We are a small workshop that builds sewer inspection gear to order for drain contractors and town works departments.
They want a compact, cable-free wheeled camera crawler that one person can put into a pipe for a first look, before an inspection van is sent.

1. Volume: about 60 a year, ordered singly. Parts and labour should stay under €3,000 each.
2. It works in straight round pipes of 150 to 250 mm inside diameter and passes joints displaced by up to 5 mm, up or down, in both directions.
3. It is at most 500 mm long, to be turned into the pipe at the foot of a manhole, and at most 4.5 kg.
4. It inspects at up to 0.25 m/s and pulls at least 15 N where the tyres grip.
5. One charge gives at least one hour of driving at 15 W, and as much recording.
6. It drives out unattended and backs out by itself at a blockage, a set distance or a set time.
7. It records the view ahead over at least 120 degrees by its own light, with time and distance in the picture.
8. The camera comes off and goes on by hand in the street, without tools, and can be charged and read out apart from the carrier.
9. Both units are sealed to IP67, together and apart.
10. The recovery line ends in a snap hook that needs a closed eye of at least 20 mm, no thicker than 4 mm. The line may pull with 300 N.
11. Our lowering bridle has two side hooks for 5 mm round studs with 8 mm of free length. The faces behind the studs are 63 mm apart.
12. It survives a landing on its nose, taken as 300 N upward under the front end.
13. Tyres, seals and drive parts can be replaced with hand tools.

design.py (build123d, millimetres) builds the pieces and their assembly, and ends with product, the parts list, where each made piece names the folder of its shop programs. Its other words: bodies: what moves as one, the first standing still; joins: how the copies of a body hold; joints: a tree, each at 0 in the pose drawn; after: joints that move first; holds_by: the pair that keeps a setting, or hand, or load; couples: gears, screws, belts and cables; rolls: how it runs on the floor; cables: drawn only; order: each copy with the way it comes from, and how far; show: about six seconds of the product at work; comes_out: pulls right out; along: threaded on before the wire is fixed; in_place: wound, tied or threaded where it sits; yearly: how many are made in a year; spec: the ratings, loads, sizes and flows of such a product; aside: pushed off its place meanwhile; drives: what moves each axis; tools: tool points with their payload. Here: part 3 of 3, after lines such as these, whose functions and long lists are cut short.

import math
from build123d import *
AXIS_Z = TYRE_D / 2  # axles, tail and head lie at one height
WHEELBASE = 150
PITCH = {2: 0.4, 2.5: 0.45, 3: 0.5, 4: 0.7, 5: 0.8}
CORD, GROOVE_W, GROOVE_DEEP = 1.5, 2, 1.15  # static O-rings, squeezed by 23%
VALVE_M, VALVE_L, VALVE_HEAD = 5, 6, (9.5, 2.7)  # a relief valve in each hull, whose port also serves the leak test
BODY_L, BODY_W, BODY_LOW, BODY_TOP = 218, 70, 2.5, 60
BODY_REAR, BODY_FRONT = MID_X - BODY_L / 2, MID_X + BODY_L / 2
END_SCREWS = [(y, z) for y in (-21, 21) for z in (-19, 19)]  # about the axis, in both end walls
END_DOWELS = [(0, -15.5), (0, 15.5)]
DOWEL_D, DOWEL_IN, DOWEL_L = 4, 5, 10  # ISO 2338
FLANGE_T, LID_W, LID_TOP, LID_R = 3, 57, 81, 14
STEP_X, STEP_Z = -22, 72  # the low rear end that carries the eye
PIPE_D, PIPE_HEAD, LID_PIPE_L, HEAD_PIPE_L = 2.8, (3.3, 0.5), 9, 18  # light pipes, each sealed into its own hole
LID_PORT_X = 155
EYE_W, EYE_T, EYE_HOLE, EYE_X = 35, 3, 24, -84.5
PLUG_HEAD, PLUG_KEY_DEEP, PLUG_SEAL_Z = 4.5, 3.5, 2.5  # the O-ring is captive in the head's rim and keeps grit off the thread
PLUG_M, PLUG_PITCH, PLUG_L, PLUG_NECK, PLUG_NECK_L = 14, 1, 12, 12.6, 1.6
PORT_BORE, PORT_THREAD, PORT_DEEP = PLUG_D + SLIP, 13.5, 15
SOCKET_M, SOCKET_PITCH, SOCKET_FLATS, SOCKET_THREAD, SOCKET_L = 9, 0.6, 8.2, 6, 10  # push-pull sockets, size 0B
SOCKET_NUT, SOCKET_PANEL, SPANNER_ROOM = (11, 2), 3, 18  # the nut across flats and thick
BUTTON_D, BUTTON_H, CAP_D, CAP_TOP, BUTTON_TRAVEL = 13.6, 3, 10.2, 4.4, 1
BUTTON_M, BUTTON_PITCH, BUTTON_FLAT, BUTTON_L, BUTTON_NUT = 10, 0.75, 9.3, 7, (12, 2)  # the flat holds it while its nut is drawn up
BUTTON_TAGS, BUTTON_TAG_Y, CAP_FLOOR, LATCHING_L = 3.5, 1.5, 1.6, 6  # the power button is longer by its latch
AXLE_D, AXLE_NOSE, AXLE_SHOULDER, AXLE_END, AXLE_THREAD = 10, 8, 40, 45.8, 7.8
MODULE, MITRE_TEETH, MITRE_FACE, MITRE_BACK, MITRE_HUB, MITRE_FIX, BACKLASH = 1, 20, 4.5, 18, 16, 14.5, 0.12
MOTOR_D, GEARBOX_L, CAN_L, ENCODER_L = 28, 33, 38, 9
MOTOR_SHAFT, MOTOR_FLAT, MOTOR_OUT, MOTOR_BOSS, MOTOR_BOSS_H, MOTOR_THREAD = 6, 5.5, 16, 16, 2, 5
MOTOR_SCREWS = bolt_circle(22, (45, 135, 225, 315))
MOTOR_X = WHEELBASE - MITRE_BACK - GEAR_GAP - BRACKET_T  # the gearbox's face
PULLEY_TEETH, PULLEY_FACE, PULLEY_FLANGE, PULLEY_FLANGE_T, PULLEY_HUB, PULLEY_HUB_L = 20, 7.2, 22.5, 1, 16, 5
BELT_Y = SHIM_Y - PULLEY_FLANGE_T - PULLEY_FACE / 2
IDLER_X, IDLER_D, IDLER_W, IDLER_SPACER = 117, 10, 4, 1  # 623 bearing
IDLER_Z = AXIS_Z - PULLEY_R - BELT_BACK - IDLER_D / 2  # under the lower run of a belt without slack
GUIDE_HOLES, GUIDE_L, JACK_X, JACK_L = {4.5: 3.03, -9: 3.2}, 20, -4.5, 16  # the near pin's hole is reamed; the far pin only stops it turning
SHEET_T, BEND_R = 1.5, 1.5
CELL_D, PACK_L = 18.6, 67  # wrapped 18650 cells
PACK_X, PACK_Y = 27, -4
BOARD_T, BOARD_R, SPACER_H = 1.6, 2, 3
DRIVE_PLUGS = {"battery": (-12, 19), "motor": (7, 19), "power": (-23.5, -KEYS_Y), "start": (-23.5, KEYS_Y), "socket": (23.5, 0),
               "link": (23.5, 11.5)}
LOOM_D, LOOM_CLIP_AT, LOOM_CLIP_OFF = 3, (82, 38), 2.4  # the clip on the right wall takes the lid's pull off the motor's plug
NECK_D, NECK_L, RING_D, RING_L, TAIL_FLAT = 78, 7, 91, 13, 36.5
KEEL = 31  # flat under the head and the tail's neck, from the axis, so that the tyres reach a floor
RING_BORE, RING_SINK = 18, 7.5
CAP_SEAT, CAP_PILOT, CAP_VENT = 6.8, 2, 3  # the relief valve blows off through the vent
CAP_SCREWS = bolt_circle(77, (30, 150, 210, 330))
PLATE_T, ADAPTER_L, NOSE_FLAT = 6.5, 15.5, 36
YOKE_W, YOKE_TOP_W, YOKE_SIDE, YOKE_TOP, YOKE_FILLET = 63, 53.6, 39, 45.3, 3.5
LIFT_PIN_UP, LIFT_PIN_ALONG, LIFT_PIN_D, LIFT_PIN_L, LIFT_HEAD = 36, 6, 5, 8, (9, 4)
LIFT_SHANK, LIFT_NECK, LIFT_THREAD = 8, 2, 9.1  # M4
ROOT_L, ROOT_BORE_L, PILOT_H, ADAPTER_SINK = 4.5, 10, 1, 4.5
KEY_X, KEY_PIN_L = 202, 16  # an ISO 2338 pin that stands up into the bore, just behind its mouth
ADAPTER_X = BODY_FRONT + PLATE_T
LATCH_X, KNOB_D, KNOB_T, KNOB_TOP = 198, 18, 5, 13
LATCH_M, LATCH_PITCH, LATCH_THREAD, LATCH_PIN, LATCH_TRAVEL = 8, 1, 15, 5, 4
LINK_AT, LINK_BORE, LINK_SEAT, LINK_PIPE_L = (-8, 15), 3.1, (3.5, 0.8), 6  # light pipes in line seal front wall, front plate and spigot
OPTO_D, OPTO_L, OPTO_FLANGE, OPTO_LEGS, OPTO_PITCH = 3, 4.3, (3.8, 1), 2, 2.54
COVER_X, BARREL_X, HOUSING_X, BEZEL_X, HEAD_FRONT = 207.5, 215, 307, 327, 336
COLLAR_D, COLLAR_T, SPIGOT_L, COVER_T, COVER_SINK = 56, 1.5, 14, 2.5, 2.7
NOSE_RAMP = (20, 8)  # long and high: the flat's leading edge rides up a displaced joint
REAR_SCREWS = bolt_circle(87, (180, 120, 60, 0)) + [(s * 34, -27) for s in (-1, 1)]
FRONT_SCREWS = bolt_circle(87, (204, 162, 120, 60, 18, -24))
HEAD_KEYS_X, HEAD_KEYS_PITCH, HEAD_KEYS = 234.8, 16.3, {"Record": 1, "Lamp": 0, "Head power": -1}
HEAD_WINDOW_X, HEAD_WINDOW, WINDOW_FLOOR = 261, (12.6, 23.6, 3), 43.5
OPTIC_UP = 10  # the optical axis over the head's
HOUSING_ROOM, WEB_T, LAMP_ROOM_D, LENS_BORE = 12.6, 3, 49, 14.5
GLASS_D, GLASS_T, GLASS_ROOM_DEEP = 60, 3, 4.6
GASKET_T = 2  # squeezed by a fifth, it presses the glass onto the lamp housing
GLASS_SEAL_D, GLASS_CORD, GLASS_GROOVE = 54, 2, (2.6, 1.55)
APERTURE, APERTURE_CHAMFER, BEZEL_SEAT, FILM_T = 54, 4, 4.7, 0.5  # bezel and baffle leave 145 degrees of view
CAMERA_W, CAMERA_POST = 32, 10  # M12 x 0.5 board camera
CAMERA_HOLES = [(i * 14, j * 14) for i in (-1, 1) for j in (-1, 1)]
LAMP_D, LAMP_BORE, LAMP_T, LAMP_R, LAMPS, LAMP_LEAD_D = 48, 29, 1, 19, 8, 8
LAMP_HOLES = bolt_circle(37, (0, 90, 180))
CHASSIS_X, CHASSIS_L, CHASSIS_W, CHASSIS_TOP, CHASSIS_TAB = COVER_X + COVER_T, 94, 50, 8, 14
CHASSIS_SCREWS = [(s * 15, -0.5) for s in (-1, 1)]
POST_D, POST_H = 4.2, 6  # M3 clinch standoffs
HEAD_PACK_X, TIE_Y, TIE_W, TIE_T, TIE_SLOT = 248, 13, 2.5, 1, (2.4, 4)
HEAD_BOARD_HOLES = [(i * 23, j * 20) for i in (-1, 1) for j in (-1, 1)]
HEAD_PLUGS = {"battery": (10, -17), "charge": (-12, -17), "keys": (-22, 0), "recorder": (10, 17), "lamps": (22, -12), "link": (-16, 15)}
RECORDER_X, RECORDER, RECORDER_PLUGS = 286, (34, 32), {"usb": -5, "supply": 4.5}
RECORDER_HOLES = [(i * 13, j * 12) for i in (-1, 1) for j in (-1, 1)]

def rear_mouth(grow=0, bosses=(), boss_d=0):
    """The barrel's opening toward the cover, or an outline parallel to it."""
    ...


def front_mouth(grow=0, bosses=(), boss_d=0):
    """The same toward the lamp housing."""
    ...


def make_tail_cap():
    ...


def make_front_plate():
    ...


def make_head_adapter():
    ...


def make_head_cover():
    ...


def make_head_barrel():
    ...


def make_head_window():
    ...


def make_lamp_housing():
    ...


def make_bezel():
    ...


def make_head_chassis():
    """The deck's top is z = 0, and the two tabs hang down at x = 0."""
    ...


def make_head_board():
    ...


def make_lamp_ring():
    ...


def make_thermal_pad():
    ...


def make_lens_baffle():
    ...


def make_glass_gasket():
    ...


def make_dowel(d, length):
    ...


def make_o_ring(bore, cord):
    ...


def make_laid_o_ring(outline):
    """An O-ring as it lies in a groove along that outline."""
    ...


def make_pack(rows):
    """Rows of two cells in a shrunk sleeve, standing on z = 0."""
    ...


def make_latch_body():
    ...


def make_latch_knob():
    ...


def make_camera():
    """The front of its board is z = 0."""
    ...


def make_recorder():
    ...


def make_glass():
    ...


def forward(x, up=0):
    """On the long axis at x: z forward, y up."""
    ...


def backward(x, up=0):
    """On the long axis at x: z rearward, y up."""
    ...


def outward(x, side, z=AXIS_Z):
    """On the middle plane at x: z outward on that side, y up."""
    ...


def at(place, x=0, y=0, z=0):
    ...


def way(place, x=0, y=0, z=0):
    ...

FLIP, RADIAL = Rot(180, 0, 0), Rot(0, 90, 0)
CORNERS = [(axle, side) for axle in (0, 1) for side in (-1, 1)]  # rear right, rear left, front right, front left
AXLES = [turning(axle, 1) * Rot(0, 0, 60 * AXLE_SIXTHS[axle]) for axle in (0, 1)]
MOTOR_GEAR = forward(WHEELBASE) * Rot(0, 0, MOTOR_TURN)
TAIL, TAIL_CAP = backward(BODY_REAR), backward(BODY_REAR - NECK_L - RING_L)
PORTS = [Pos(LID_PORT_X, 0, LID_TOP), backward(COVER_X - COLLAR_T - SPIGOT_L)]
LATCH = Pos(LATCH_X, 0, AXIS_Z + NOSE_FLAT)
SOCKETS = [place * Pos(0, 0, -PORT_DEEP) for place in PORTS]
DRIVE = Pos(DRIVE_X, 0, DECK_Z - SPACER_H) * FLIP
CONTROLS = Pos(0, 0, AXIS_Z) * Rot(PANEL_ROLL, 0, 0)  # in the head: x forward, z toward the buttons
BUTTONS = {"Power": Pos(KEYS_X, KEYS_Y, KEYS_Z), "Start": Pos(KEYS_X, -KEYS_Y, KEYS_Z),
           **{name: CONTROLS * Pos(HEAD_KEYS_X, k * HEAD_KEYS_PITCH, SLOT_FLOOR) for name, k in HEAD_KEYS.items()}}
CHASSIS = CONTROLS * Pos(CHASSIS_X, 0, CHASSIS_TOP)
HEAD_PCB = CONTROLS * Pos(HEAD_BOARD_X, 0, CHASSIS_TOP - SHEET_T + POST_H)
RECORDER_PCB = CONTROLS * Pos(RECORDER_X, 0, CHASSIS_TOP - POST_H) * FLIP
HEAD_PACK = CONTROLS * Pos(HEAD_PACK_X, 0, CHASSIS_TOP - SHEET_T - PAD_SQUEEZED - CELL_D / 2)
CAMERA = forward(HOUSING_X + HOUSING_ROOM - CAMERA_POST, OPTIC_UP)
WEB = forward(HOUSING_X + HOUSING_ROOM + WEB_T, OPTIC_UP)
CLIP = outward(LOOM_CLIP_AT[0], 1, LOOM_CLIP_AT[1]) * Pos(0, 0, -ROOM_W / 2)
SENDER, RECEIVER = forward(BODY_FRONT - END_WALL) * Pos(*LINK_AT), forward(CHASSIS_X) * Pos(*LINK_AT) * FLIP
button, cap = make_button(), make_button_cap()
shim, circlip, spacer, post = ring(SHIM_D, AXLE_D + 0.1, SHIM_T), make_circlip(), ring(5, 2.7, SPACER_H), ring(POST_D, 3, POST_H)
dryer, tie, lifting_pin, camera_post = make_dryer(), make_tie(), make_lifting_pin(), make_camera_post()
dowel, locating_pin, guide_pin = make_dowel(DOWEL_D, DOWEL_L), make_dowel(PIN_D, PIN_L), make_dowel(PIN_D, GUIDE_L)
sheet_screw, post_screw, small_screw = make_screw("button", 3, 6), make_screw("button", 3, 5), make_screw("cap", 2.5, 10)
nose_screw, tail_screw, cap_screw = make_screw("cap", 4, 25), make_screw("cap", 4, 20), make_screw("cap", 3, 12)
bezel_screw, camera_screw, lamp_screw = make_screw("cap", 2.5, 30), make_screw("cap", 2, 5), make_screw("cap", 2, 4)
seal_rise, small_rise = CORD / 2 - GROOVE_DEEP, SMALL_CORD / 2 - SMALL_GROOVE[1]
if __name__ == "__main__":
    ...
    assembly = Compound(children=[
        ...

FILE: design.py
        *[TAIL * Pos(x, y, NECK_L + RING_L - RING_SINK) * tail_screw for x, y in END_SCREWS],  # Tail screw
        TAIL_CAP * make_tail_cap(),  # Tail cap-1
        *[TAIL_CAP * Pos(x, y, CAP_SEAT) * cap_screw for x, y in CAP_SCREWS],  # Tail cap screw
        forward(BODY_FRONT) * make_front_plate(),  # Front plate-1
        *[forward(BODY_FRONT - DOWEL_IN) * Pos(x, y) * dowel for x, y in END_DOWELS],  # Dowel
        Pos(KEY_X, 0, BODY_LOW) * make_dowel(DOWEL_D, KEY_PIN_L),  # Key pin-1
        *[outward(BODY_FRONT + LIFT_PIN_ALONG, s, AXIS_Z + LIFT_PIN_UP) * Pos(0, 0, YOKE_W / 2) * lifting_pin for s in (-1, 1)],  # Lifting pin
        forward(ADAPTER_X) * make_head_adapter(),  # Head adapter-1
        *[forward(ADAPTER_X + ADAPTER_L - ADAPTER_SINK) * Pos(x, y) * nose_screw for x, y in END_SCREWS],  # Adapter screw
        LATCH * make_latch_body(),  # Latch body-1
        LATCH * make_latch_knob(),  # Latch knob-1
        forward(COVER_X) * make_head_cover(),  # Head cover-1
        *[backward(COVER_X + COVER_SINK) * Pos(x, y) * small_screw for x, y in REAR_SCREWS],  # Cover screw
        forward(BARREL_X + seal_rise) * make_laid_o_ring(rear_mouth(CORD / 2)),  # Cover O-ring-1
        forward(HOUSING_X - seal_rise) * make_laid_o_ring(front_mouth(CORD / 2)),  # Housing O-ring-1
        forward(BARREL_X) * make_head_barrel(),  # Head barrel-1
        CONTROLS * Pos(HEAD_WINDOW_X, 0, WINDOW_FLOOR) * make_head_window(),  # Head window-1
        BUTTONS["Record"] * button,  # Record button-1
        BUTTONS["Record"] * cap,  # Record cap-1
        BUTTONS["Lamp"] * button,  # Lamp button-1
        BUTTONS["Lamp"] * cap,  # Lamp cap-1
        BUTTONS["Head power"] * button,  # Head power button-1
        BUTTONS["Head power"] * cap,  # Head power cap-1
        CHASSIS * make_head_chassis(),  # Head chassis-1
        *[CHASSIS * Pos(SHEET_T, y, z - CHASSIS_TOP) * RADIAL * sheet_screw for y, z in CHASSIS_SCREWS],  # Sheet screw
        *[HEAD_PCB * Pos(x, y, -POST_H) * post for x, y in HEAD_BOARD_HOLES],  # Clinch standoff
        *[RECORDER_PCB * Pos(x, y, -POST_H) * post for x, y in RECORDER_HOLES],  # Clinch standoff
        HEAD_PCB * make_head_board(),  # Head board-1
        RECORDER_PCB * make_recorder(),  # Recorder-1
        *[HEAD_PCB * Pos(x, y, BOARD_T) * post_screw for x, y in HEAD_BOARD_HOLES],  # Standoff screw
        *[RECORDER_PCB * Pos(x, y, BOARD_T) * post_screw for x, y in RECORDER_HOLES],  # Standoff screw
        HEAD_PACK * Rot(90, 0, 0) * Pos(0, 0, -PACK_L / 2) * make_pack(1),  # Head battery-1
        *[CHASSIS * Pos(HEAD_PACK_X - CHASSIS_X, s * TIE_Y) * Rot(90, 0, 0) * tie for s in (-1, 1)],  # Cable tie
        forward(HOUSING_X) * make_lamp_housing(),  # Lamp housing-1
        *[CAMERA * Pos(x, y, CAMERA_POST) * FLIP * camera_post for x, y in CAMERA_HOLES],  # Camera standoff
        CAMERA * make_camera(),  # Camera-1
        *[CAMERA * Pos(x, y, -BOARD_T) * FLIP * camera_screw for x, y in CAMERA_HOLES],  # Camera screw
        WEB * make_thermal_pad(),  # Thermal pad-1
        WEB * Pos(0, 0, FILM_T) * make_lamp_ring(),  # Lamp ring-1
        *[WEB * Pos(x, y, FILM_T + LAMP_T) * lamp_screw for x, y in LAMP_HOLES],  # Lamp ring screw
        WEB * make_lens_baffle(),  # Lens baffle-1
        forward(BEZEL_X - GLASS_GROOVE[1] + GLASS_CORD / 2, OPTIC_UP) * make_o_ring(GLASS_SEAL_D - GLASS_CORD, GLASS_CORD),  # Glass O-ring-1
        forward(BEZEL_X, OPTIC_UP) * make_glass(),  # Front glass-1
        forward(BEZEL_X + GLASS_ROOM_DEEP - GASKET_T, OPTIC_UP) * make_glass_gasket(),  # Glass gasket-1
        forward(BEZEL_X) * make_bezel(),  # Bezel-1

        *[forward(BEZEL_X + BEZEL_SEAT) * Pos(x, y) * bezel_screw for x, y in FRONT_SCREWS],  # Bezel screw
    ])


# ================================================================ product
def copies(piece, last=1, first=1):
    return [f"{piece}-{k}" for k in range(first, last + 1)]


def made(name, material, finish, **more):
    return {name: {"folder": name.lower().replace(" ", "_"), "material": material, "finish": finish, **more}}


def bought(name, sold_as, finish="stainless steel", **more):
    return {name: {"bought": sold_as, "finish": finish, **more}}


def thread(male, d, start, end, pitch=None):
    return {"male": male, "d": d, "pitch": pitch or PITCH[d], "from": list(start), "to": list(end)}


def put(names, direction, travel):
    return {"put": [names] if isinstance(names, str) else names, "from": list(direction), "travel": travel}


def group(name, first, *steps):
    return {"group": name, "steps": [{"put": [first] if isinstance(first, str) else first}, *steps]}


def lead(body, d, *points, finish="black rubber"):
    """A cable through (place, point, direction), each in the frame of its place."""
    return {"d": d, "finish": finish, "through": [[body, at(place, *point), way(place, *direction)] for place, point, direction in points]}


X, Y, Z = (1, 0, 0), (0, 1, 0), (0, 0, 1)
NX, NY, NZ = (-1, 0, 0), (0, -1, 0), (0, 0, -1)
ORIGIN, OUT, IN = Location(), way(CONTROLS, *Z), way(CONTROLS, *NZ)
SOCKET_END = COVER_X - COLLAR_T - SPIGOT_L + PORT_DEEP + SOCKET_L
ALUMINIUM, BLACK, BRIGHT = "aluminium 6061-T6", "#15151a anodised aluminium", "anodised aluminium"
GEAR_MOTOR = "planetary gear motor 28 mm with encoder and ball-bearing output, 12 V 1.2 A, 72:1, 83 rpm, 1 N m, side load 140 N"
SOCKET = "watertight push-pull panel socket size 0B with protruding shell, 2.5 A, M9x0.6"
PLUNGER = "mini index plunger M8x1, pin 5, travel 4, stainless"
CAP_COLOURS = {"Power": "black", "Start": "#2f8fc4", "Record": "#b8303c", "Lamp": "#e6c414", "Head power": "#12966a"}
HEAD_PULL = 30  # the spigot is free after half of it
SIDE = [Y if side > 0 else NY for _, side in CORNERS]


def wires(s, finish):
    """One core of each lead of single wires: s is -1 for plus, 1 for minus and 0 for the thermistor."""
    def pin(place, plug, direction, dx=0, dy=0, z=BOARD_T):
        return place, (plug[0] + s * dx, plug[1] + s * dy, z), direction

    def tag(name, longer=0):
        return BUTTONS[name], (0, s * BUTTON_TAG_Y, -BUTTON_L - longer - BUTTON_TAGS), NZ

    def leg(opto):
        return opto, (s * OPTO_PITCH / 2, 0, -OPTO_FLANGE[1] - OPTO_LEGS), NZ

    three_cores = [
        ("head", 1.4, (HEAD_PACK, (CELL_D, -23 - 1.5 * s, 0), X), pin(HEAD_PCB, (5, -33), Z, 1.5, z=-4), pin(HEAD_PCB, (7.5, -24.5), Y, 2, z=13),
         pin(HEAD_PCB, HEAD_PLUGS["battery"], NZ, 2.5)),
        ("head", 1.2, (CONTROLS, (SOCKET_END, -1.3, 1.3 * s), X), (CONTROLS, (223, -8, 1.3 * s), NY), (CONTROLS, (223, -23, 1.3 * s), NY),
         (CONTROLS, (230 - 1.3 * s, -33, 11), (0.6, 0, 1)), pin(HEAD_PCB, (-22, -24), (1, 0.6, 0), dy=-1.3, z=11),
         pin(HEAD_PCB, HEAD_PLUGS["charge"], NZ, 2)),
    ]
    two_cores = [
        ("carrier", 1, leg(SENDER), (ORIGIN, (163.5, LINK_AT[0] - s, 54), (-0.6, 0, 1)), (ORIGIN, (152, -20 - s, 55), NX),
         (ORIGIN, (134 - s, -19, 53), Y), pin(DRIVE, DRIVE_PLUGS["link"], NZ, dy=-1, z=10), pin(DRIVE, DRIVE_PLUGS["link"], NZ, dy=-1)),
        ("head", 1, leg(RECEIVER), (CONTROLS, (218, 6 + s, 13), (0.3, 1, -0.3)), (CONTROLS, (228, 21 + s, 11.5), X),
         (CONTROLS, (248, 19 + s, 25), (1, 0, 0.3)), pin(HEAD_PCB, HEAD_PLUGS["link"], NZ, dy=1)),
        *[("carrier", 1.2, tag(name, longer), (BUTTONS[name], (7, s, -22), X), pin(DRIVE, DRIVE_PLUGS[name.lower()], NZ, dy=-1))
          for name, longer in (("Power", LATCHING_L), ("Start", 0))],
        *[("head", 1.2, tag(name), (CONTROLS, (229.5, 14 * k + s, 21), NX), (CONTROLS, (224.5, 12 * k + s, 16.5), NZ),
           (CONTROLS, (230, 10 * k + s, 12), X), (CONTROLS, (246.5, 5 * k + s, 26), X), pin(HEAD_PCB, (HEAD_PLUGS["keys"][0], 4 * k), NZ, dy=1))
          for name, k in HEAD_KEYS.items()],
        ("head", 1.2, pin(HEAD_PCB, HEAD_PLUGS["lamps"], Z, dy=1), pin(HEAD_PCB, (28, -14), (1, -0.4, 0), dy=1, z=12),
         (CAMERA, (-22, -8, -3 + 0.7 * s), (0, -1, 0.1)), (CAMERA, (-10, -23, -1 - s), (1, -0.2, 0.2)),
         pin(WEB, (0, -LAMP_R), Z, 2.1, z=-WEB_T), pin(WEB, (0, -LAMP_R), Z, 2.1, z=FILM_T)),
    ]
    return [lead(*route, finish=finish) for route in three_cores + (two_cores if s else [])]


def push_button(name):
    action, colour = ("latching", "black") if name == "Power" else ("momentary", name.lower())
    sold_as = f"sealed metal push button M10, {action}, IP67, 24 V 0.2 A, {colour} cap"
    shank = thread(True, BUTTON_M, (0, 0, 0), (0, 0, -BUTTON_L), BUTTON_PITCH)
    return {**bought(f"{name} button", sold_as, BLACK, material="aluminium 6061", grams=3, threads=[shank]),
            **bought(f"{name} cap", sold_as, f"{CAP_COLOURS[name]} plastic", material="PA6", grams=0.5)}


def panel_nut(name, d, pitch, size, grams):
    return bought(name, f"thin panel nut M{d}x{pitch}, hexagon {size[0]}, {size[1]} thick, brass", "nickel", material="brass", grams=grams,
                  threads=[thread(False, d, (0, 0, 0), (0, 0, size[1]), pitch)])


def wheel_parts(k):
    pieces = ("Hub", "Tyre", "Hub disc", "Retainer", "Retainer screw", "Bearing inner ring", "Shim")
    return [f"{piece}-{k}" for piece in pieces] + copies("Hub screw", 3 * k, 3 * k - 2)


def button_steps(name, out, *nut_way):
    k = list(BUTTONS).index(name) + 1
    return [put(f"Button O-ring-{k}", out, 12), put([f"{name} button-1", f"{name} cap-1"], out, 28),
            {"put": [f"Button nut-{k}"], "path": [[-14 * v for v in out], *nut_way]}]


def carrier_group(k):
    out, inward = SIDE[k - 1], SIDE[k % 2]
    return group(f"carrier {k}", f"Bearing carrier-{k}", put(f"Lip seal-{k}", inward, 15), put(f"Grit seal-{k}", out, 6),
                 put([f"Bearing outer ring-{k}", f"Bearing inner ring-{k}"], inward, 10), put(f"Carrier O-ring-{k}", inward, 10))


def axle_steps(k):
    """The axle comes from the right with its carrier, through the pulley; the left carrier follows."""
    place, right, left = AXLES[k - 1], 2 * k - 1, 2 * k
    gear = [put("Axle gear-1", NY, 50), put("Gear pin-1", way(place, *X), 20)] if k == 2 else []
    return [carrier_group(right), carrier_group(left),
            group(f"axle {k}", f"Axle-{k}", *gear, put(f"Circlip-{k}", NY, 25), put(f"Shim-{right}", NY, 25), put(f"@carrier {right}", NY, 25)),
            put(f"@axle {k}", NY, 85), put(copies("Carrier screw", 3 * right, 3 * right - 2), NY, 12),
            put(f"Shim-{left}", Y, 25), put(f"@carrier {left}", Y, 25), put(copies("Carrier screw", 3 * left, 3 * left - 2), Y, 12),
            put(f"Pulley set screw-{k}", way(place, *X), 30)]


def wheel_steps(k):
    out = SIDE[k - 1]
    return [group(f"wheel {k}", f"Hub-{k}", put(f"Tyre-{k}", out, 15), put(f"Hub disc-{k}", out, 10),
                  put(copies("Hub screw", 3 * k, 3 * k - 2), out, 12)),
            put(f"@wheel {k}", out, 15), put(f"Retainer-{k}", out, 8), put(f"Retainer screw-{k}", out, 15)]


def port_joint(k, name, on, hull):
    """A port plug is unscrewed with a 4 mm key for each charge. It seals without being tight; its squeezed O-ring keeps it from turning."""
    return {"name": name, "type": "screw", "on": on, "moves": name, "at": at(PORTS[k - 1]), "axis": way(PORTS[k - 1], *Z), "pitch": PLUG_PITCH,
            "range": [0, 360 * PLUG_L / PLUG_PITCH], "comes_out": True, "holds_by": [f"Port O-ring-{k}", hull]}


def port_steps(k, socket, out):
    return [put(f"Socket O-ring-{k}", out, 18), put(socket, out, 28), put(f"Socket nut-{k}", [-v for v in out], 12),
            group(f"plug {k}", f"Port plug-{k}", put(f"Port O-ring-{k}", out, 5)), put(f"@plug {k}", out, 14)]


product = {
    "name": "Compact direct-view pipe camera",
    "yearly": 60,
    "pieces": {
        **made("Body", ALUMINIUM, "satin anodised aluminium"),
        **made("Lid", ALUMINIUM, BLACK, threads=[thread(False, PLUG_M, (LID_PORT_X, 0, LID_TOP - PLUG_HEAD),
                                                        (LID_PORT_X, 0, LID_TOP - PORT_THREAD), PLUG_PITCH)]),
        **made("Eye plate", "stainless steel 304", "stainless steel"),
        **made("Lid window", "acrylic", "#7d828c frosted plastic"),
        **made("Window tape", "foam", "grey foam"),
        **made("Indicator lens", "acrylic", "#2fa860 plastic"),
        **made("Port plug", "stainless steel 303", "#26262b blackened stainless steel",
               threads=[thread(True, PLUG_M, (0, 0, -PLUG_HEAD - PLUG_NECK_L), (0, 0, -PLUG_L), PLUG_PITCH)]),
        **made("Tail ring", ALUMINIUM, BRIGHT),
        **made("Tail cap", "acetal (POM)", "black plastic"),
        **made("Front plate", ALUMINIUM, BRIGHT),
        **made("Head adapter", ALUMINIUM, BRIGHT),
        **made("Axle", "stainless steel 420", "stainless steel"),
        **made("Bearing carrier", ALUMINIUM, BRIGHT),
        **made("Hub", ALUMINIUM, BRIGHT),
        **made("Hub disc", ALUMINIUM, BRIGHT),
        **made("Retainer", "stainless steel 303", "stainless steel"),
        **made("Tyre", "rubber NBR", "black rubber"),
        **made("Motor bracket", ALUMINIUM, "aluminium"),
        **made("Gear guard", "PA12", "white plastic"),
        **made("Idler bracket", ALUMINIUM, "aluminium"),
        **made("Battery tray", "PA12", "white plastic"),
        **made("Battery pad", "foam", "dark grey foam"),
        **made("Drive board", "FR4", "green"),
        **made("Head cover", ALUMINIUM, BLACK, threads=[thread(False, PLUG_M, (0, 0, PLUG_HEAD - COLLAR_T - SPIGOT_L),
                                                               (0, 0, PORT_THREAD - COLLAR_T - SPIGOT_L), PLUG_PITCH)]),
        **made("Head barrel", ALUMINIUM, BLACK),
        **made("Head window", "acrylic", "#7d828c frosted plastic"),
        **made("Lamp housing", ALUMINIUM, BLACK),
        **made("Bezel", ALUMINIUM, BLACK),
        **made("Head chassis", "aluminium 5052-H32", "aluminium"),
        **made("Head board", "FR4", "green"),
        **made("Lamp ring", "FR4", "white"),
        **made("Thermal pad", "silicone", "grey rubber"),
        **made("Lens baffle", "rubber EPDM", "black rubber"),
        **made("Glass gasket", "rubber NBR", "black rubber"),
        **made("Belt fence", "aluminium 5052-H32", "aluminium"),
        **bought("Gearbox", GEAR_MOTOR, "steel", material="steel and zinc", grams=85,
                 threads=[thread(False, 3, (x, y, 0), (x, y, -MOTOR_THREAD)) for x, y in MOTOR_SCREWS]),
        **bought("Motor", GEAR_MOTOR, "grey zinc steel", material="zinc steel", grams=92),
        **bought("Motor shaft", GEAR_MOTOR, "steel", material="steel C45", grams=5),
        **bought("Motor gear", "mitre gear module 1, 20 teeth, bore 6, hardened", "steel", material="steel C45",
                 threads=[thread(False, 4, (MITRE_HUB / 2, 0, -MITRE_FIX), (MOTOR_SHAFT / 2, 0, -MITRE_FIX))]),
        **bought("Axle gear", "mitre gear module 1, 20 teeth, bore 10, hardened", "steel", material="steel C45"),
        **bought("Gear spacer", "precision spacer ring 6 x 8 x 2.5, steel", "steel", material="steel C45"),
        **bought("Gear pin", "slotted spring pin ISO 8752 2.5 x 16, heavy duty, 4.38 kN", "oiled spring steel", material="spring steel", grams=0.37,
                 flexible=True),
        **bought("Pulley", "timing pulley HTD 3M, 20 teeth, 6 mm belt, bore 10", "aluminium", material="aluminium 6061",
                 threads=[thread(False, 3, (PULLEY_HUB / 2, 0, PULLEY_HUB_L / 2), (AXLE_D / 2, 0, PULLEY_HUB_L / 2))]),
        **bought("Belt", "timing belt round-tooth 3 mm, 6 wide, endless, 360 long, 120 teeth", "black rubber", material="rubber", grams=4.7,
                 flexible=True),
        **bought("Bearing inner ring", "BEARING 6800"),
        **bought("Bearing outer ring", "BEARING 6800"),
        **bought("Idler inner ring", "BEARING 623"),
        **bought("Idler outer ring", "BEARING 623"),
        **bought("Idler spacer", "round spacer M3 x 1, bore 3.2, outside 5.5, brass", "brass", material="brass"),
        **bought("Lip seal", "rotary shaft seal 10 x 17 x 4, type A, nbr, stainless spring", "black rubber", material="rubber NBR", grams=1.2),
        **bought("Grit seal", "rotary shaft seal 10 x 14 x 3 without spring, nbr", "black rubber", material="rubber NBR", grams=0.5),
        **bought("Shim", "shim ring 10 x 13 x 0.5, stainless steel", material="stainless steel 304"),
        **bought("Circlip", "shaft circlip DIN 471 10 x 1, groove 9.6 x 1.1", "blackened spring steel", material="spring steel", grams=0.45,
                 flexible=True),
        **bought("Lid O-ring", "O-ring 154 x 1.5, NBR 70", "black rubber", material="rubber NBR"),
        **bought("Cover O-ring", "O-ring 74 x 1.5, NBR 70", "black rubber", material="rubber NBR"),
        **bought("Housing O-ring", "O-ring 74 x 1.5, NBR 70", "black rubber", material="rubber NBR"),
        **bought("Carrier O-ring", "ORING 21.7x1.5", "black rubber", material="rubber NBR"),
        **bought("Port O-ring", "ORING 17.5x1.5", "black rubber", material="rubber NBR"),
        **bought("Glass O-ring", "ORING 52x2", "black rubber", material="rubber NBR"),
        **bought("Valve O-ring", "ORING 5x1", "black rubber", material="rubber NBR"),
        **bought("Socket O-ring", "ORING 9x1", "black rubber", material="rubber NBR"),
        **bought("Button O-ring", "ORING 10x1", "black rubber", material="rubber NBR"),
        **bought("Relief valve", "pressure relief valve M5, opens at 0.5 bar, IP68, stainless", material="stainless steel 316",
                 threads=[thread(True, VALVE_M, (0, 0, 0), (0, 0, -VALVE_L))]),
        **bought("Short light pipe", f"panel light pipe {PIPE_D} x {LID_PIPE_L} with head", "clear", material="PC"),
        **bought("Long light pipe", f"panel light pipe {PIPE_D} x {HEAD_PIPE_L} with head", "clear", material="PC"),
        **bought("Link light pipe", f"panel light pipe {PIPE_D} x {LINK_PIPE_L} with head", "clear", material="PC"),
        **bought("Link LED", "infrared LED 3 mm, 940 nm, 1.2 V 20 mA, with lead", "clear", material="epoxy", grams=0.15),
        **bought("Link phototransistor", "phototransistor 3 mm, 940 nm, 30 V 20 mA, with lead", "black plastic", material="epoxy", grams=0.15),
        **bought("Carrier battery", "lithium-ion battery pack 4S1P 18650, 14.4 V 3.1 Ah, with protection board, thermistor and lead", "blue plastic",
                 material="cells in PVC", grams=195),
        **bought("Head battery", "lithium-ion battery pack 2S1P 18650, 7.2 V 3.1 Ah, with protection board, thermistor and lead", "blue plastic",
                 material="cells in PVC", grams=98),
        **bought("Charge socket", f"{SOCKET}, 6 poles, key G", "nickel", material="nickel brass", grams=6,
                 threads=[thread(True, SOCKET_M, (0, 0, 0), (0, 0, -SOCKET_THREAD), SOCKET_PITCH)]),
        **bought("Head socket", f"{SOCKET}, 7 poles, key A", "nickel", material="nickel brass", grams=6,
                 threads=[thread(True, SOCKET_M, (0, 0, 0), (0, 0, -SOCKET_THREAD), SOCKET_PITCH)]),
        **panel_nut("Socket nut", SOCKET_M, SOCKET_PITCH, SOCKET_NUT, 0.7),
        **panel_nut("Button nut", BUTTON_M, BUTTON_PITCH, BUTTON_NUT, 0.88),
        **{piece: entry for name in CAP_COLOURS for piece, entry in push_button(name).items()},
        **bought("Latch body", PLUNGER, material="stainless steel 303", grams=6,
                 threads=[thread(True, LATCH_M, (0, 0, 0), (0, 0, -LATCH_THREAD), LATCH_PITCH)]),
        **bought("Latch knob", PLUNGER, "#26262b plastic", material="steel pin with a pa6 knob", grams=4),
        **bought("Lifting pin", "shoulder screw 5 x 8, M4, stainless A2", material="stainless steel 304",
                 threads=[thread(True, 4, (0, 0, -LIFT_NECK), (0, 0, -LIFT_SHANK))]),
        **bought("Camera", "board camera module 32 x 32, 1080p, M12 fisheye lens 150 degrees, 3.3 V 0.5 W", "black plastic", material="FR4 and glass",
                 grams=14),
        **bought("Recorder", "video recorder module 1080p with microSD card, USB and serial text overlay, 5 to 12 V 1.5 W", "dark green plastic",
                 material="FR4", grams=8),
        **bought("Front glass", "toughened glass disc 60 x 3", "clear", material="glass"),
        **bought("Desiccant pack", "silica gel sachet 1 g, self-adhesive", "white paper", material="paper", grams=1.2),
        **bought("Cable clip", "self-adhesive cable clip 3 mm, nylon", "white plastic", material="PA6"),
        **bought("Cable tie", "cable tie 2.5 x 160, nylon, 80 N", "natural white nylon", material="pa66", grams=0.45, flexible=True),
        **bought("Board spacer", "round spacer M2.5 x 3, bore 2.7, outside 5, nylon", "white plastic", material="PA6"),
        **bought("Camera standoff", "male-female hexagon standoff M2 x 10 + 3, 4 across flats, brass", "brass", material="brass", grams=1.16,
                 threads=[thread(True, 2, (0, 0, 0), (0, 0, -3)), thread(False, 2, (0, 0, CAMERA_POST), (0, 0, CAMERA_POST - 4))]),
        **bought("Eye screw", "low head socket screw DIN 7984 M4x10, stainless A2", material="stainless steel 304",
                 threads=[thread(True, 4, (0, 0, 0), (0, 0, -10))]),
        **bought("Idler screw", "low head socket screw DIN 7984 M3x10, stainless A2", material="stainless steel 304",
                 threads=[thread(True, 3, (0, 0, 0), (0, 0, -10))]),
        **bought("Jack screw", "socket set screw ISO 4026 M3x16 with nylon locking patch, stainless A2", material="stainless steel 304",
                 threads=[thread(True, 3, (0, 0, 0), (0, 0, -JACK_L))]),
        **bought("Hub screw", "countersunk socket screw DIN 7991 M4x8, stainless A2, black", "dark grey steel", material="stainless steel 304",
                 threads=[thread(True, 4, (0, 0, -2), (0, 0, -8))]),
        **{name: {"bought": size, "finish": "stainless steel"} for name, size in {
            "Lid screw": "ISO7380 M2.5x8", "Retainer screw": "ISO10642 M4x10", "Carrier screw": "ISO10642 M3x8", "Motor screw": "ISO10642 M3x8",
            "Floor screw": "ISO4762 M3x8", "Sheet screw": "ISO7380 M3x6", "Standoff screw": "ISO7380 M3x5", "Board screw": "ISO4762 M2.5x10",
            "Adapter screw": "ISO4762 M4x25", "Tail screw": "ISO4762 M4x20", "Tail cap screw": "ISO4762 M3x12",
            "Cover screw": "ISO4762 M2.5x10", "Bezel screw": "ISO4762 M2.5x30", "Camera screw": "ISO4762 M2x5", "Lamp ring screw": "ISO4762 M2x4",
            "Gear set screw": "ISO4026 M4x5", "Pulley set screw": "ISO4026 M3x4", "Guard screw": "ISO4762 M2x5",
            "Guide pin": "ISO2338 3x20", "Dowel": "ISO2338 4x10", "Key pin": "ISO2338 4x16", "Locating pin": "ISO2338 3x8",
            "Clinch standoff": "STANDOFF M3x6"}.items()},
    },
    "bodies": {
        "carrier": ["Body-1"],
        "rear axle": ["Axle-1", "Pulley-1", "Pulley set screw-1", "Circlip-1", *wheel_parts(1), *wheel_parts(2)],
        "front axle": ["Axle-2", "Pulley-2", "Pulley set screw-2", "Circlip-2", "Axle gear-1", "Gear pin-1", *wheel_parts(3), *wheel_parts(4)],
        "motor shaft": ["Motor shaft-1", "Gear spacer-1", "Motor gear-1", "Gear set screw-1"],
        "idler": ["Idler outer ring-1"],
        "latch": ["Latch knob-1"],
        "lid plug": ["Port plug-1", "Port O-ring-1"],
        "head plug": ["Port plug-2", "Port O-ring-2"],
        "head": ["Head cover-1", "Head socket-1", "Socket O-ring-2", "Socket nut-2", "Relief valve-2", "Valve O-ring-2",
                 "Desiccant pack-2", *copies("Cover screw", 6), "Cover O-ring-1", "Housing O-ring-1", "Locating pin-5",
                 "Link light pipe-3", "Link phototransistor-1",
                 "Head barrel-1", "Head window-1", "Window tape-2", "Indicator lens-2", *copies("Long light pipe", 4),
                 *[f"{name} button-1" for name in HEAD_KEYS], *copies("Button O-ring", 5, 3), *copies("Button nut", 5, 3),
                 "Head chassis-1", "Head board-1", "Recorder-1", "Head battery-1", "Battery pad-2", *copies("Sheet screw", 4, 3),
                 *copies("Clinch standoff", 8), *copies("Standoff screw", 8), *copies("Cable tie", 2),
                 "Lamp housing-1", "Camera-1", *copies("Camera standoff", 4), *copies("Camera screw", 4), "Thermal pad-1", "Lamp ring-1",
                 *copies("Lamp ring screw", 3), "Lens baffle-1", "Glass O-ring-1", "Front glass-1", "Glass gasket-1", "Bezel-1",
                 *copies("Bezel screw", 6)],
        **{f"{name.lower()} key": [f"{name} cap-1"] for name in BUTTONS},
    },
    "joins": [
        *[[f"{piece}-{k}", f"Bearing carrier-{k}", "press"] for piece in ("Bearing outer ring", "Lip seal", "Grit seal") for k in (1, 2, 3, 4)],
        *[[f"Bearing inner ring-{k}", f"Axle-{(k + 1) // 2}", "press"] for k in (1, 2, 3, 4)],  # a push fit against the shim
        *[[pin, "Body-1", "press"] for pin in (*copies("Dowel", 4), *copies("Locating pin", 4), *copies("Guide pin", 2))],
        ["Key pin-1", "Head adapter-1", "press"], ["Locating pin-5", "Lamp housing-1", "press"],
        *[[post, "Head chassis-1", "press"] for post in copies("Clinch standoff", 8)],
        ["Gear pin-1", "Axle-2", "press"], ["Gear pin-1", "Axle gear-1", "press"],
        *[[piece, "Lid-1", "glue"] for piece in (*copies("Short light pipe", 4), "Window tape-1", "Indicator lens-1", "Battery pad-1")],
        *[[piece, "Head barrel-1", "glue"] for piece in (*copies("Long light pipe", 4), "Window tape-2", "Indicator lens-2")],
        ["Link light pipe-1", "Body-1", "glue"], ["Link LED-1", "Body-1", "glue"], ["Link light pipe-2", "Front plate-1", "glue"],
        ["Link light pipe-3", "Head cover-1", "glue"], ["Link phototransistor-1", "Head cover-1", "glue"],
        ["Lid window-1", "Window tape-1", "glue"], ["Head window-1", "Window tape-2", "glue"], ["Battery pad-2", "Head chassis-1", "glue"],
        ["Desiccant pack-1", "Body-1", "glue"], ["Desiccant pack-2", "Head cover-1", "glue"], ["Cable clip-1", "Body-1", "glue"],
        *[[tie, piece, "tie"] for tie in copies("Cable tie", 2) for piece in ("Head battery-1", "Head chassis-1")],
    ],
    "joints": [
        {"name": "front axle", "type": "hinge", "on": "carrier", "moves": "front axle", "at": [WHEELBASE, 0, AXIS_Z], "axis": Y},
        {"name": "rear axle", "type": "hinge", "on": "carrier", "moves": "rear axle", "at": [0, 0, AXIS_Z], "axis": Y},
        {"name": "motor shaft", "type": "hinge", "on": "carrier", "moves": "motor shaft", "at": [MOTOR_X, 0, AXIS_Z], "axis": X},
        {"name": "idler", "type": "hinge", "on": "carrier", "moves": "idler", "at": [IDLER_X, BELT_Y, IDLER_Z], "axis": Y},
        {"name": "latch", "type": "slide", "on": "carrier", "moves": "latch", "at": at(LATCH), "axis": Z, "range": [0, LATCH_TRAVEL]},
        {"name": "head mount", "type": "slide", "on": "carrier", "moves": "head", "at": [LATCH_X, 0, AXIS_Z], "axis": X, "range": [0, HEAD_PULL],
         "after": {"latch": LATCH_TRAVEL}, "comes_out": True, "holds_by": ["Latch knob-1", "Head cover-1"]},
        port_joint(1, "lid plug", "carrier", "Lid-1"),
        {**port_joint(2, "head plug", "head", "Head cover-1"), "after": {"latch": LATCH_TRAVEL, "head mount": HEAD_PULL}},
        *[{"name": f"{name.lower()} key", "type": "slide", "on": "carrier" if name in ("Power", "Start") else "head", "moves": f"{name.lower()} key",
           "at": at(place), "axis": way(place, *NZ), "range": [0, BUTTON_TRAVEL]} for name, place in BUTTONS.items()],
    ],
    "couples": [
        {"follows": "motor shaft", "drive": "front axle", "ratio": -1, "between": ["Motor gear-1", "Axle gear-1"]},
        {"follows": "rear axle", "drive": "front axle", "between": ["Pulley-1", "Pulley-2"], "belt": "Belt-1"},
        {"follows": "idler", "drive": "front axle", "between": ["Idler outer ring-1", "Pulley-2"], "belt": "Belt-1", "crossed": True},
    ],
    # The driver limits the current to the motor's rated 1.2 A: 1 N m and 123 N on the gearbox's shaft. The speed is that without load.
    "drives": [{"joint": "front axle", "by": ["Gearbox-1", "Motor shaft-1"], "rated": 0.95, "peak": 0.95, "speed": 498}],
    "tools": [{"on": "Camera-1", "at": [BEZEL_X, 0, AXIS_Z + OPTIC_UP], "payload_kg": 0}],  # it carries nothing but its head
    "rolls": {"along": X, "wheels": [["rear axle", "Tyre-1"], ["rear axle", "Tyre-2"], ["front axle", "Tyre-3"], ["front axle", "Tyre-4"]],
              "driven_by": "front axle"},
    # Carrier, 14.4 V from the 4S pack (3.1 Ah, protected), battery lead, through a 2.5 A fuse and the main switch Q1 on the drive board:
    #   The latching power button alone holds Q1 on, so it cuts the drive whatever the controller does. There is no brake: U3 shorts the windings.
    #   motor, 12 V by PWM, rated and limited to 1.2 A: H-bridge U3, which reports the winding's current at any duty, motor lead (cores 1 and 6)
    #   encoder, 3.3 V 10 mA: regulator U1 and two inputs of U2, motor lead (cores 2 to 5); accelerometer U4 on the board, for tilt and slip
    #   A stall: the encoder stands while the current is at its limit. Spinning tyres: every 2 s U2 drops the speed by 0.1 m/s within 0.1 s,
    #   and U4 misses that 1 m/s2 twice running. On either U2 stops, strikes out the distance since the last good test, and backs out.
    #   log of time, distance and tilt, 6 bytes a second by the crystal Y1: the 128 kB EEPROM U5 keeps six hours of it without power
    #   link LED, 3.3 V 11 mA: Q2 on U2's serial output, link lead; it sends each record of the log to the head
    #   gauge lamps and indicator, 3.3 V 16 mA, on the board; start button: U2, button lead
    #   charge socket, which only its own charger fits, flat lead: 16.8 V 1 A through a 2 A fuse and a diode; the pack's thermistor, by which
    #   the charger stops outside 0 to 45 C; three poles for U2's program and its log
    # Head, 7.2 V from the 2S pack (3.1 Ah, protected), through a 2 A fuse and a latching switch on the head board:
    #   recorder, 7.2 V 0.3 A with its record key and its status, which the green lamp shows: recorder lead; camera, 3.3 V from it: flat cable
    #   lamp ring, 3.9 V 0.44 A for some 180 lumens down to an empty pack: step-down converter U3, lamp lead; three buttons: button leads
    #   head socket, keyed apart from the carrier's: three poles for 8.4 V 1 A and the thermistor, charge lead; four that read out the card, USB lead
    # Battery, motor and link leads, the head's button leads and the flat cable lie in loops, so that lid, cover and lamp housing come away plugged in.
    "cables": [
        lead("carrier", LOOM_D, (ORIGIN, (PACK_X + CELL_D, PACK_Y - 6, 64), X), (ORIGIN, (59, -18.5, 46), (0.1, -0.1, -1)),
             (ORIGIN, (80, -18, 19), X), (DRIVE, (*DRIVE_PLUGS["battery"], 24), NZ), (DRIVE, (*DRIVE_PLUGS["battery"], BOARD_T), NZ)),
        lead("carrier", LOOM_D, (forward(MOTOR_X), (0, 16.5, -GEARBOX_L - CAN_L - 2), Z), (ORIGIN, (73, -13, 52), (0.7, -1, -0.1)),
             (CLIP, (0, 2.5, LOOM_CLIP_OFF), NY), (CLIP, (0, -2.5, LOOM_CLIP_OFF), NY), (ORIGIN, (101, -23, 17), X),
             (DRIVE, (*DRIVE_PLUGS["motor"], 28), NZ), (DRIVE, (*DRIVE_PLUGS["motor"], BOARD_T), NZ), finish="grey plastic"),
        lead("carrier", 0.8, (SOCKETS[0], (0, 0, -SOCKET_L), NZ), (SOCKETS[0], (-3.5, 0, -13.3), NX), (DRIVE, (28, 0, 14.8), NX),
             (DRIVE, (*DRIVE_PLUGS["socket"], 10), NZ), (DRIVE, (*DRIVE_PLUGS["socket"], BOARD_T), NZ), finish="grey plastic"),
        lead("head", 2.4, (HEAD_PCB, (*HEAD_PLUGS["recorder"], BOARD_T), Z), (HEAD_PCB, (11, 25, 11), Y), (HEAD_PCB, (16, 32.5, -4), NZ),
             (RECORDER_PCB, (RECORDER_PLUGS["supply"], -15.5, BOARD_T + 2), Y)),
        lead("head", 1.6, (CONTROLS, (SOCKET_END, 1, 0), X), (CONTROLS, (223, 8, 0.5), Y), (CONTROLS, (223, 22, 2), Y),
             (CONTROLS, (233, 31.5, 7), X), (CONTROLS, (268, 31.5, 6.5), X), (RECORDER_PCB, (RECORDER_PLUGS["usb"], -15.5, BOARD_T + 2), Y),
             finish="grey plastic"),
        lead("head", 0.3, (RECORDER_PCB, (RECORDER[0] / 2 - 0.5, 0, BOARD_T + 1), X), (CONTROLS, (304.5, 0, -3), NZ), (CONTROLS, (297, 0, -9), NX),
             (CONTROLS, (278, 0, -13.5), NZ), (CONTROLS, (297, 0, -18), X), (CAMERA, (0, -13, -BOARD_T - 1), Y), finish="white plastic"),
        *wires(-1, "red plastic"),
        *wires(0, "yellow plastic"),
        *wires(1, "black plastic"),
    ],
    # Screws, set screws, nuts and plunger go in with medium threadlocker. Those of lid, cover and bezel are greased, as are the O-rings and
    # the head's spigot; the port plugs' threads take anti-seize paste. The jack screw goes in dry, and is set once the axles are in.
    # The mitre gears' teeth are packed with a tacky lithium EP grease, NLGI 2, before the guard goes on, and again with each new belt.
    # The belt goes in on its pulleys, each of which a gripper holds by the hub until its axle is through. For a new one, lid, guard, wheels
    # and left carriers come off, the jack screw is let down, and the axles are drawn out to the right.
    "order": [
        {"put": ["Body-1"]},
        put(copies("Dowel", 2), NX, 12), put(copies("Dowel", 4, 3), X, 12), put(copies("Locating pin", 4) + copies("Guide pin", 2), Z, 60),
        put("Valve O-ring-1", NX, 6), put("Relief valve-1", NX, 10),
        put("Link light pipe-1", X, 10), {"put": ["Link LED-1"], "path": [[-6, 0, 0], [0, 0, 15]]},
        put("Battery tray-1", Z, 60), put(copies("Floor screw", 2), Z, 60), put("Belt fence-1", Z, 55), put(copies("Sheet screw", 2), Z, 60),
        group("idler", "Idler bracket-1", put("Idler spacer-1", Y, 5), put(["Idler inner ring-1", "Idler outer ring-1"], Y, 8),
              put("Idler screw-1", Y, 14), put("Jack screw-1", Z, 14)),
        put("@idler", Z, 55),
        group("motor", ["Gearbox-1", "Motor-1", "Motor shaft-1"], put("Motor bracket-1", X, 25), put(copies("Motor screw", 4), X, 15),
              put("Gear spacer-1", X, 18), put("Motor gear-1", X, 18), put("Gear set screw-1", way(MOTOR_GEAR, *X), 10)),
        put("@motor", Z, 55), put(copies("Floor screw", 4, 3), Z, 60),
        group("belt", "Belt-1", *[{"put": [f"Pulley-{k}"], "path": [[along, 0, 0], [0, -20, 0]]} for k, along in ((1, 40), (2, -40))]),
        put("@belt", Z, 45), *axle_steps(1), *axle_steps(2),
        put("Gear guard-1", Z, 55), put(copies("Guard screw", 2), Z, 20),
        {"put": ["Cable clip-1"], "path": [[0, 2, 0], [0, 0, 30]]}, {"put": ["Desiccant pack-1"], "path": [[2, 0, 0], [0, 0, 30]]},
        put("Carrier battery-1", Z, 60),
        put("Tail ring-1", NX, 15), put(copies("Tail screw", 4), NX, 30), put("Tail cap-1", NX, 10), put(copies("Tail cap screw", 4), NX, 20),
        group("adapter", "Head adapter-1", put("Key pin-1", NZ, 20)),
        put("Front plate-1", X, 15), put("Link light pipe-2", X, 10), put("@adapter", X, 15), put(copies("Adapter screw", 4), X, 32),
        put("Lifting pin-1", NY, 12), put("Lifting pin-2", Y, 12), put(["Latch body-1", "Latch knob-1"], Z, 35),
        group("lid", "Lid-1", put(copies("Short light pipe", 4), Z, 15), put("Window tape-1", Z, 6), put(["Lid window-1", "Indicator lens-1"], Z, 6),
              *button_steps("Power", Z), *button_steps("Start", Z), *port_steps(1, "Charge socket-1", Z), put("Battery pad-1", NZ, 20),
              put(copies("Board spacer", 4), NZ, 15), put("Drive board-1", NZ, 12), put(copies("Board screw", 4), NZ, 20)),
        put("Lid O-ring-1", Z, 25), put("@lid", Z, 30), put(copies("Lid screw", 10), Z, 30),
        put("Eye plate-1", Z, 15), put(copies("Eye screw", 3), Z, 20),
        *[step for k in (1, 2, 3, 4) for step in wheel_steps(k)],
        group("chassis", "Head chassis-1", put(copies("Clinch standoff", 4), IN, 10), put(copies("Clinch standoff", 8, 5), OUT, 10),
              put("Battery pad-2", IN, 15)),
        group("cover", "Head cover-1", *port_steps(2, "Head socket-1", NX), put("Link light pipe-3", NX, 10), put("Link phototransistor-1", X, 12),
              put("Valve O-ring-2", NX, 22), put("Relief valve-2", NX, 26), put("Desiccant pack-2", X, 10), put("Cover O-ring-1", X, 6),
              put("@chassis", X, 18), put(copies("Sheet screw", 4, 3), X, 12), put("Head battery-1", IN, 40),
              {"put": copies("Cable tie", 2), "in_place": "tied"}, put("Recorder-1", IN, 15), put(copies("Standoff screw", 8, 5), IN, 12),
              put("Head board-1", OUT, 15), put(copies("Standoff screw", 4), OUT, 12)),
        group("optics", "Lamp housing-1", put("Locating pin-5", X, 8), put(copies("Camera standoff", 4), NX, 20), put("Camera-1", NX, 25),
              put(copies("Camera screw", 4), NX, 10), put("Thermal pad-1", X, 10), put("Lamp ring-1", X, 10),
              put(copies("Lamp ring screw", 3), X, 12), put("Housing O-ring-1", NX, 6)),
        group("head", "Head barrel-1", put(copies("Long light pipe", 4), OUT, 25), put("Window tape-2", OUT, 8),
              put(["Head window-1", "Indicator lens-2"], OUT, 8), *[step for name in HEAD_KEYS for step in button_steps(name, OUT, [-30, 0, 0])],
              put("@cover", NX, 100), put(copies("Cover screw", 6), NX, 15), put("@optics", X, 12), put(["Lens baffle-1", "Glass O-ring-1"], X, 8),
              put("Front glass-1", X, 6), put("Glass gasket-1", X, 6), put("Bezel-1", X, 10), put(copies("Bezel screw", 6), X, 36)),
        {**put("@head", X, 20), "aside": {"Latch knob-1": [0, 0, LATCH_TRAVEL]}},
    ],
    "show": [
        {"move": {"head power key": 1, "power key": 1}, "seconds": 0.3},
        {"move": {"head power key": 0, "power key": 0, "record key": 1, "lamp key": 1}, "seconds": 0.3},
        {"light": True, "move": {"record key": 0, "lamp key": 0, "start key": 1}, "seconds": 0.3}, {"move": {"start key": 0}, "seconds": 0.2},
        {"move": {"front axle": 720}, "seconds": 2, "steady": True}, {"move": {"front axle": 0}, "seconds": 2, "steady": True},
        {"move": {"latch": LATCH_TRAVEL}, "seconds": 0.3}, {"move": {"head mount": 25}, "seconds": 0.6}, {"move": {"head mount": 0}, "seconds": 0.6},
        {"move": {"latch": 0}, "seconds": 0.3},
    ],
    "spec": {
        "size": [438, 98, 84],
        "grams": 3300,
        "volts": 14.4, "watts": 15, "ip": 67,
        "run_hours": 1,  # the least that is asked; the packs hold three hours of driving and five of recording
        "loads": [{"on": "Eye plate-1", "newtons": 300, "way": NX, "at": [EYE_X - EYE_HOLE / 2, 0, STEP_Z + EYE_T / 2]},
                  {"on": "Bezel-1", "newtons": 300, "way": Z, "at": [BEZEL_X, 0, AXIS_Z - KEEL + NOSE_RAMP[1] / 2]},  # landing nose first
                  {"joint": "front axle", "newton_metres": 1.35}],
    },
}
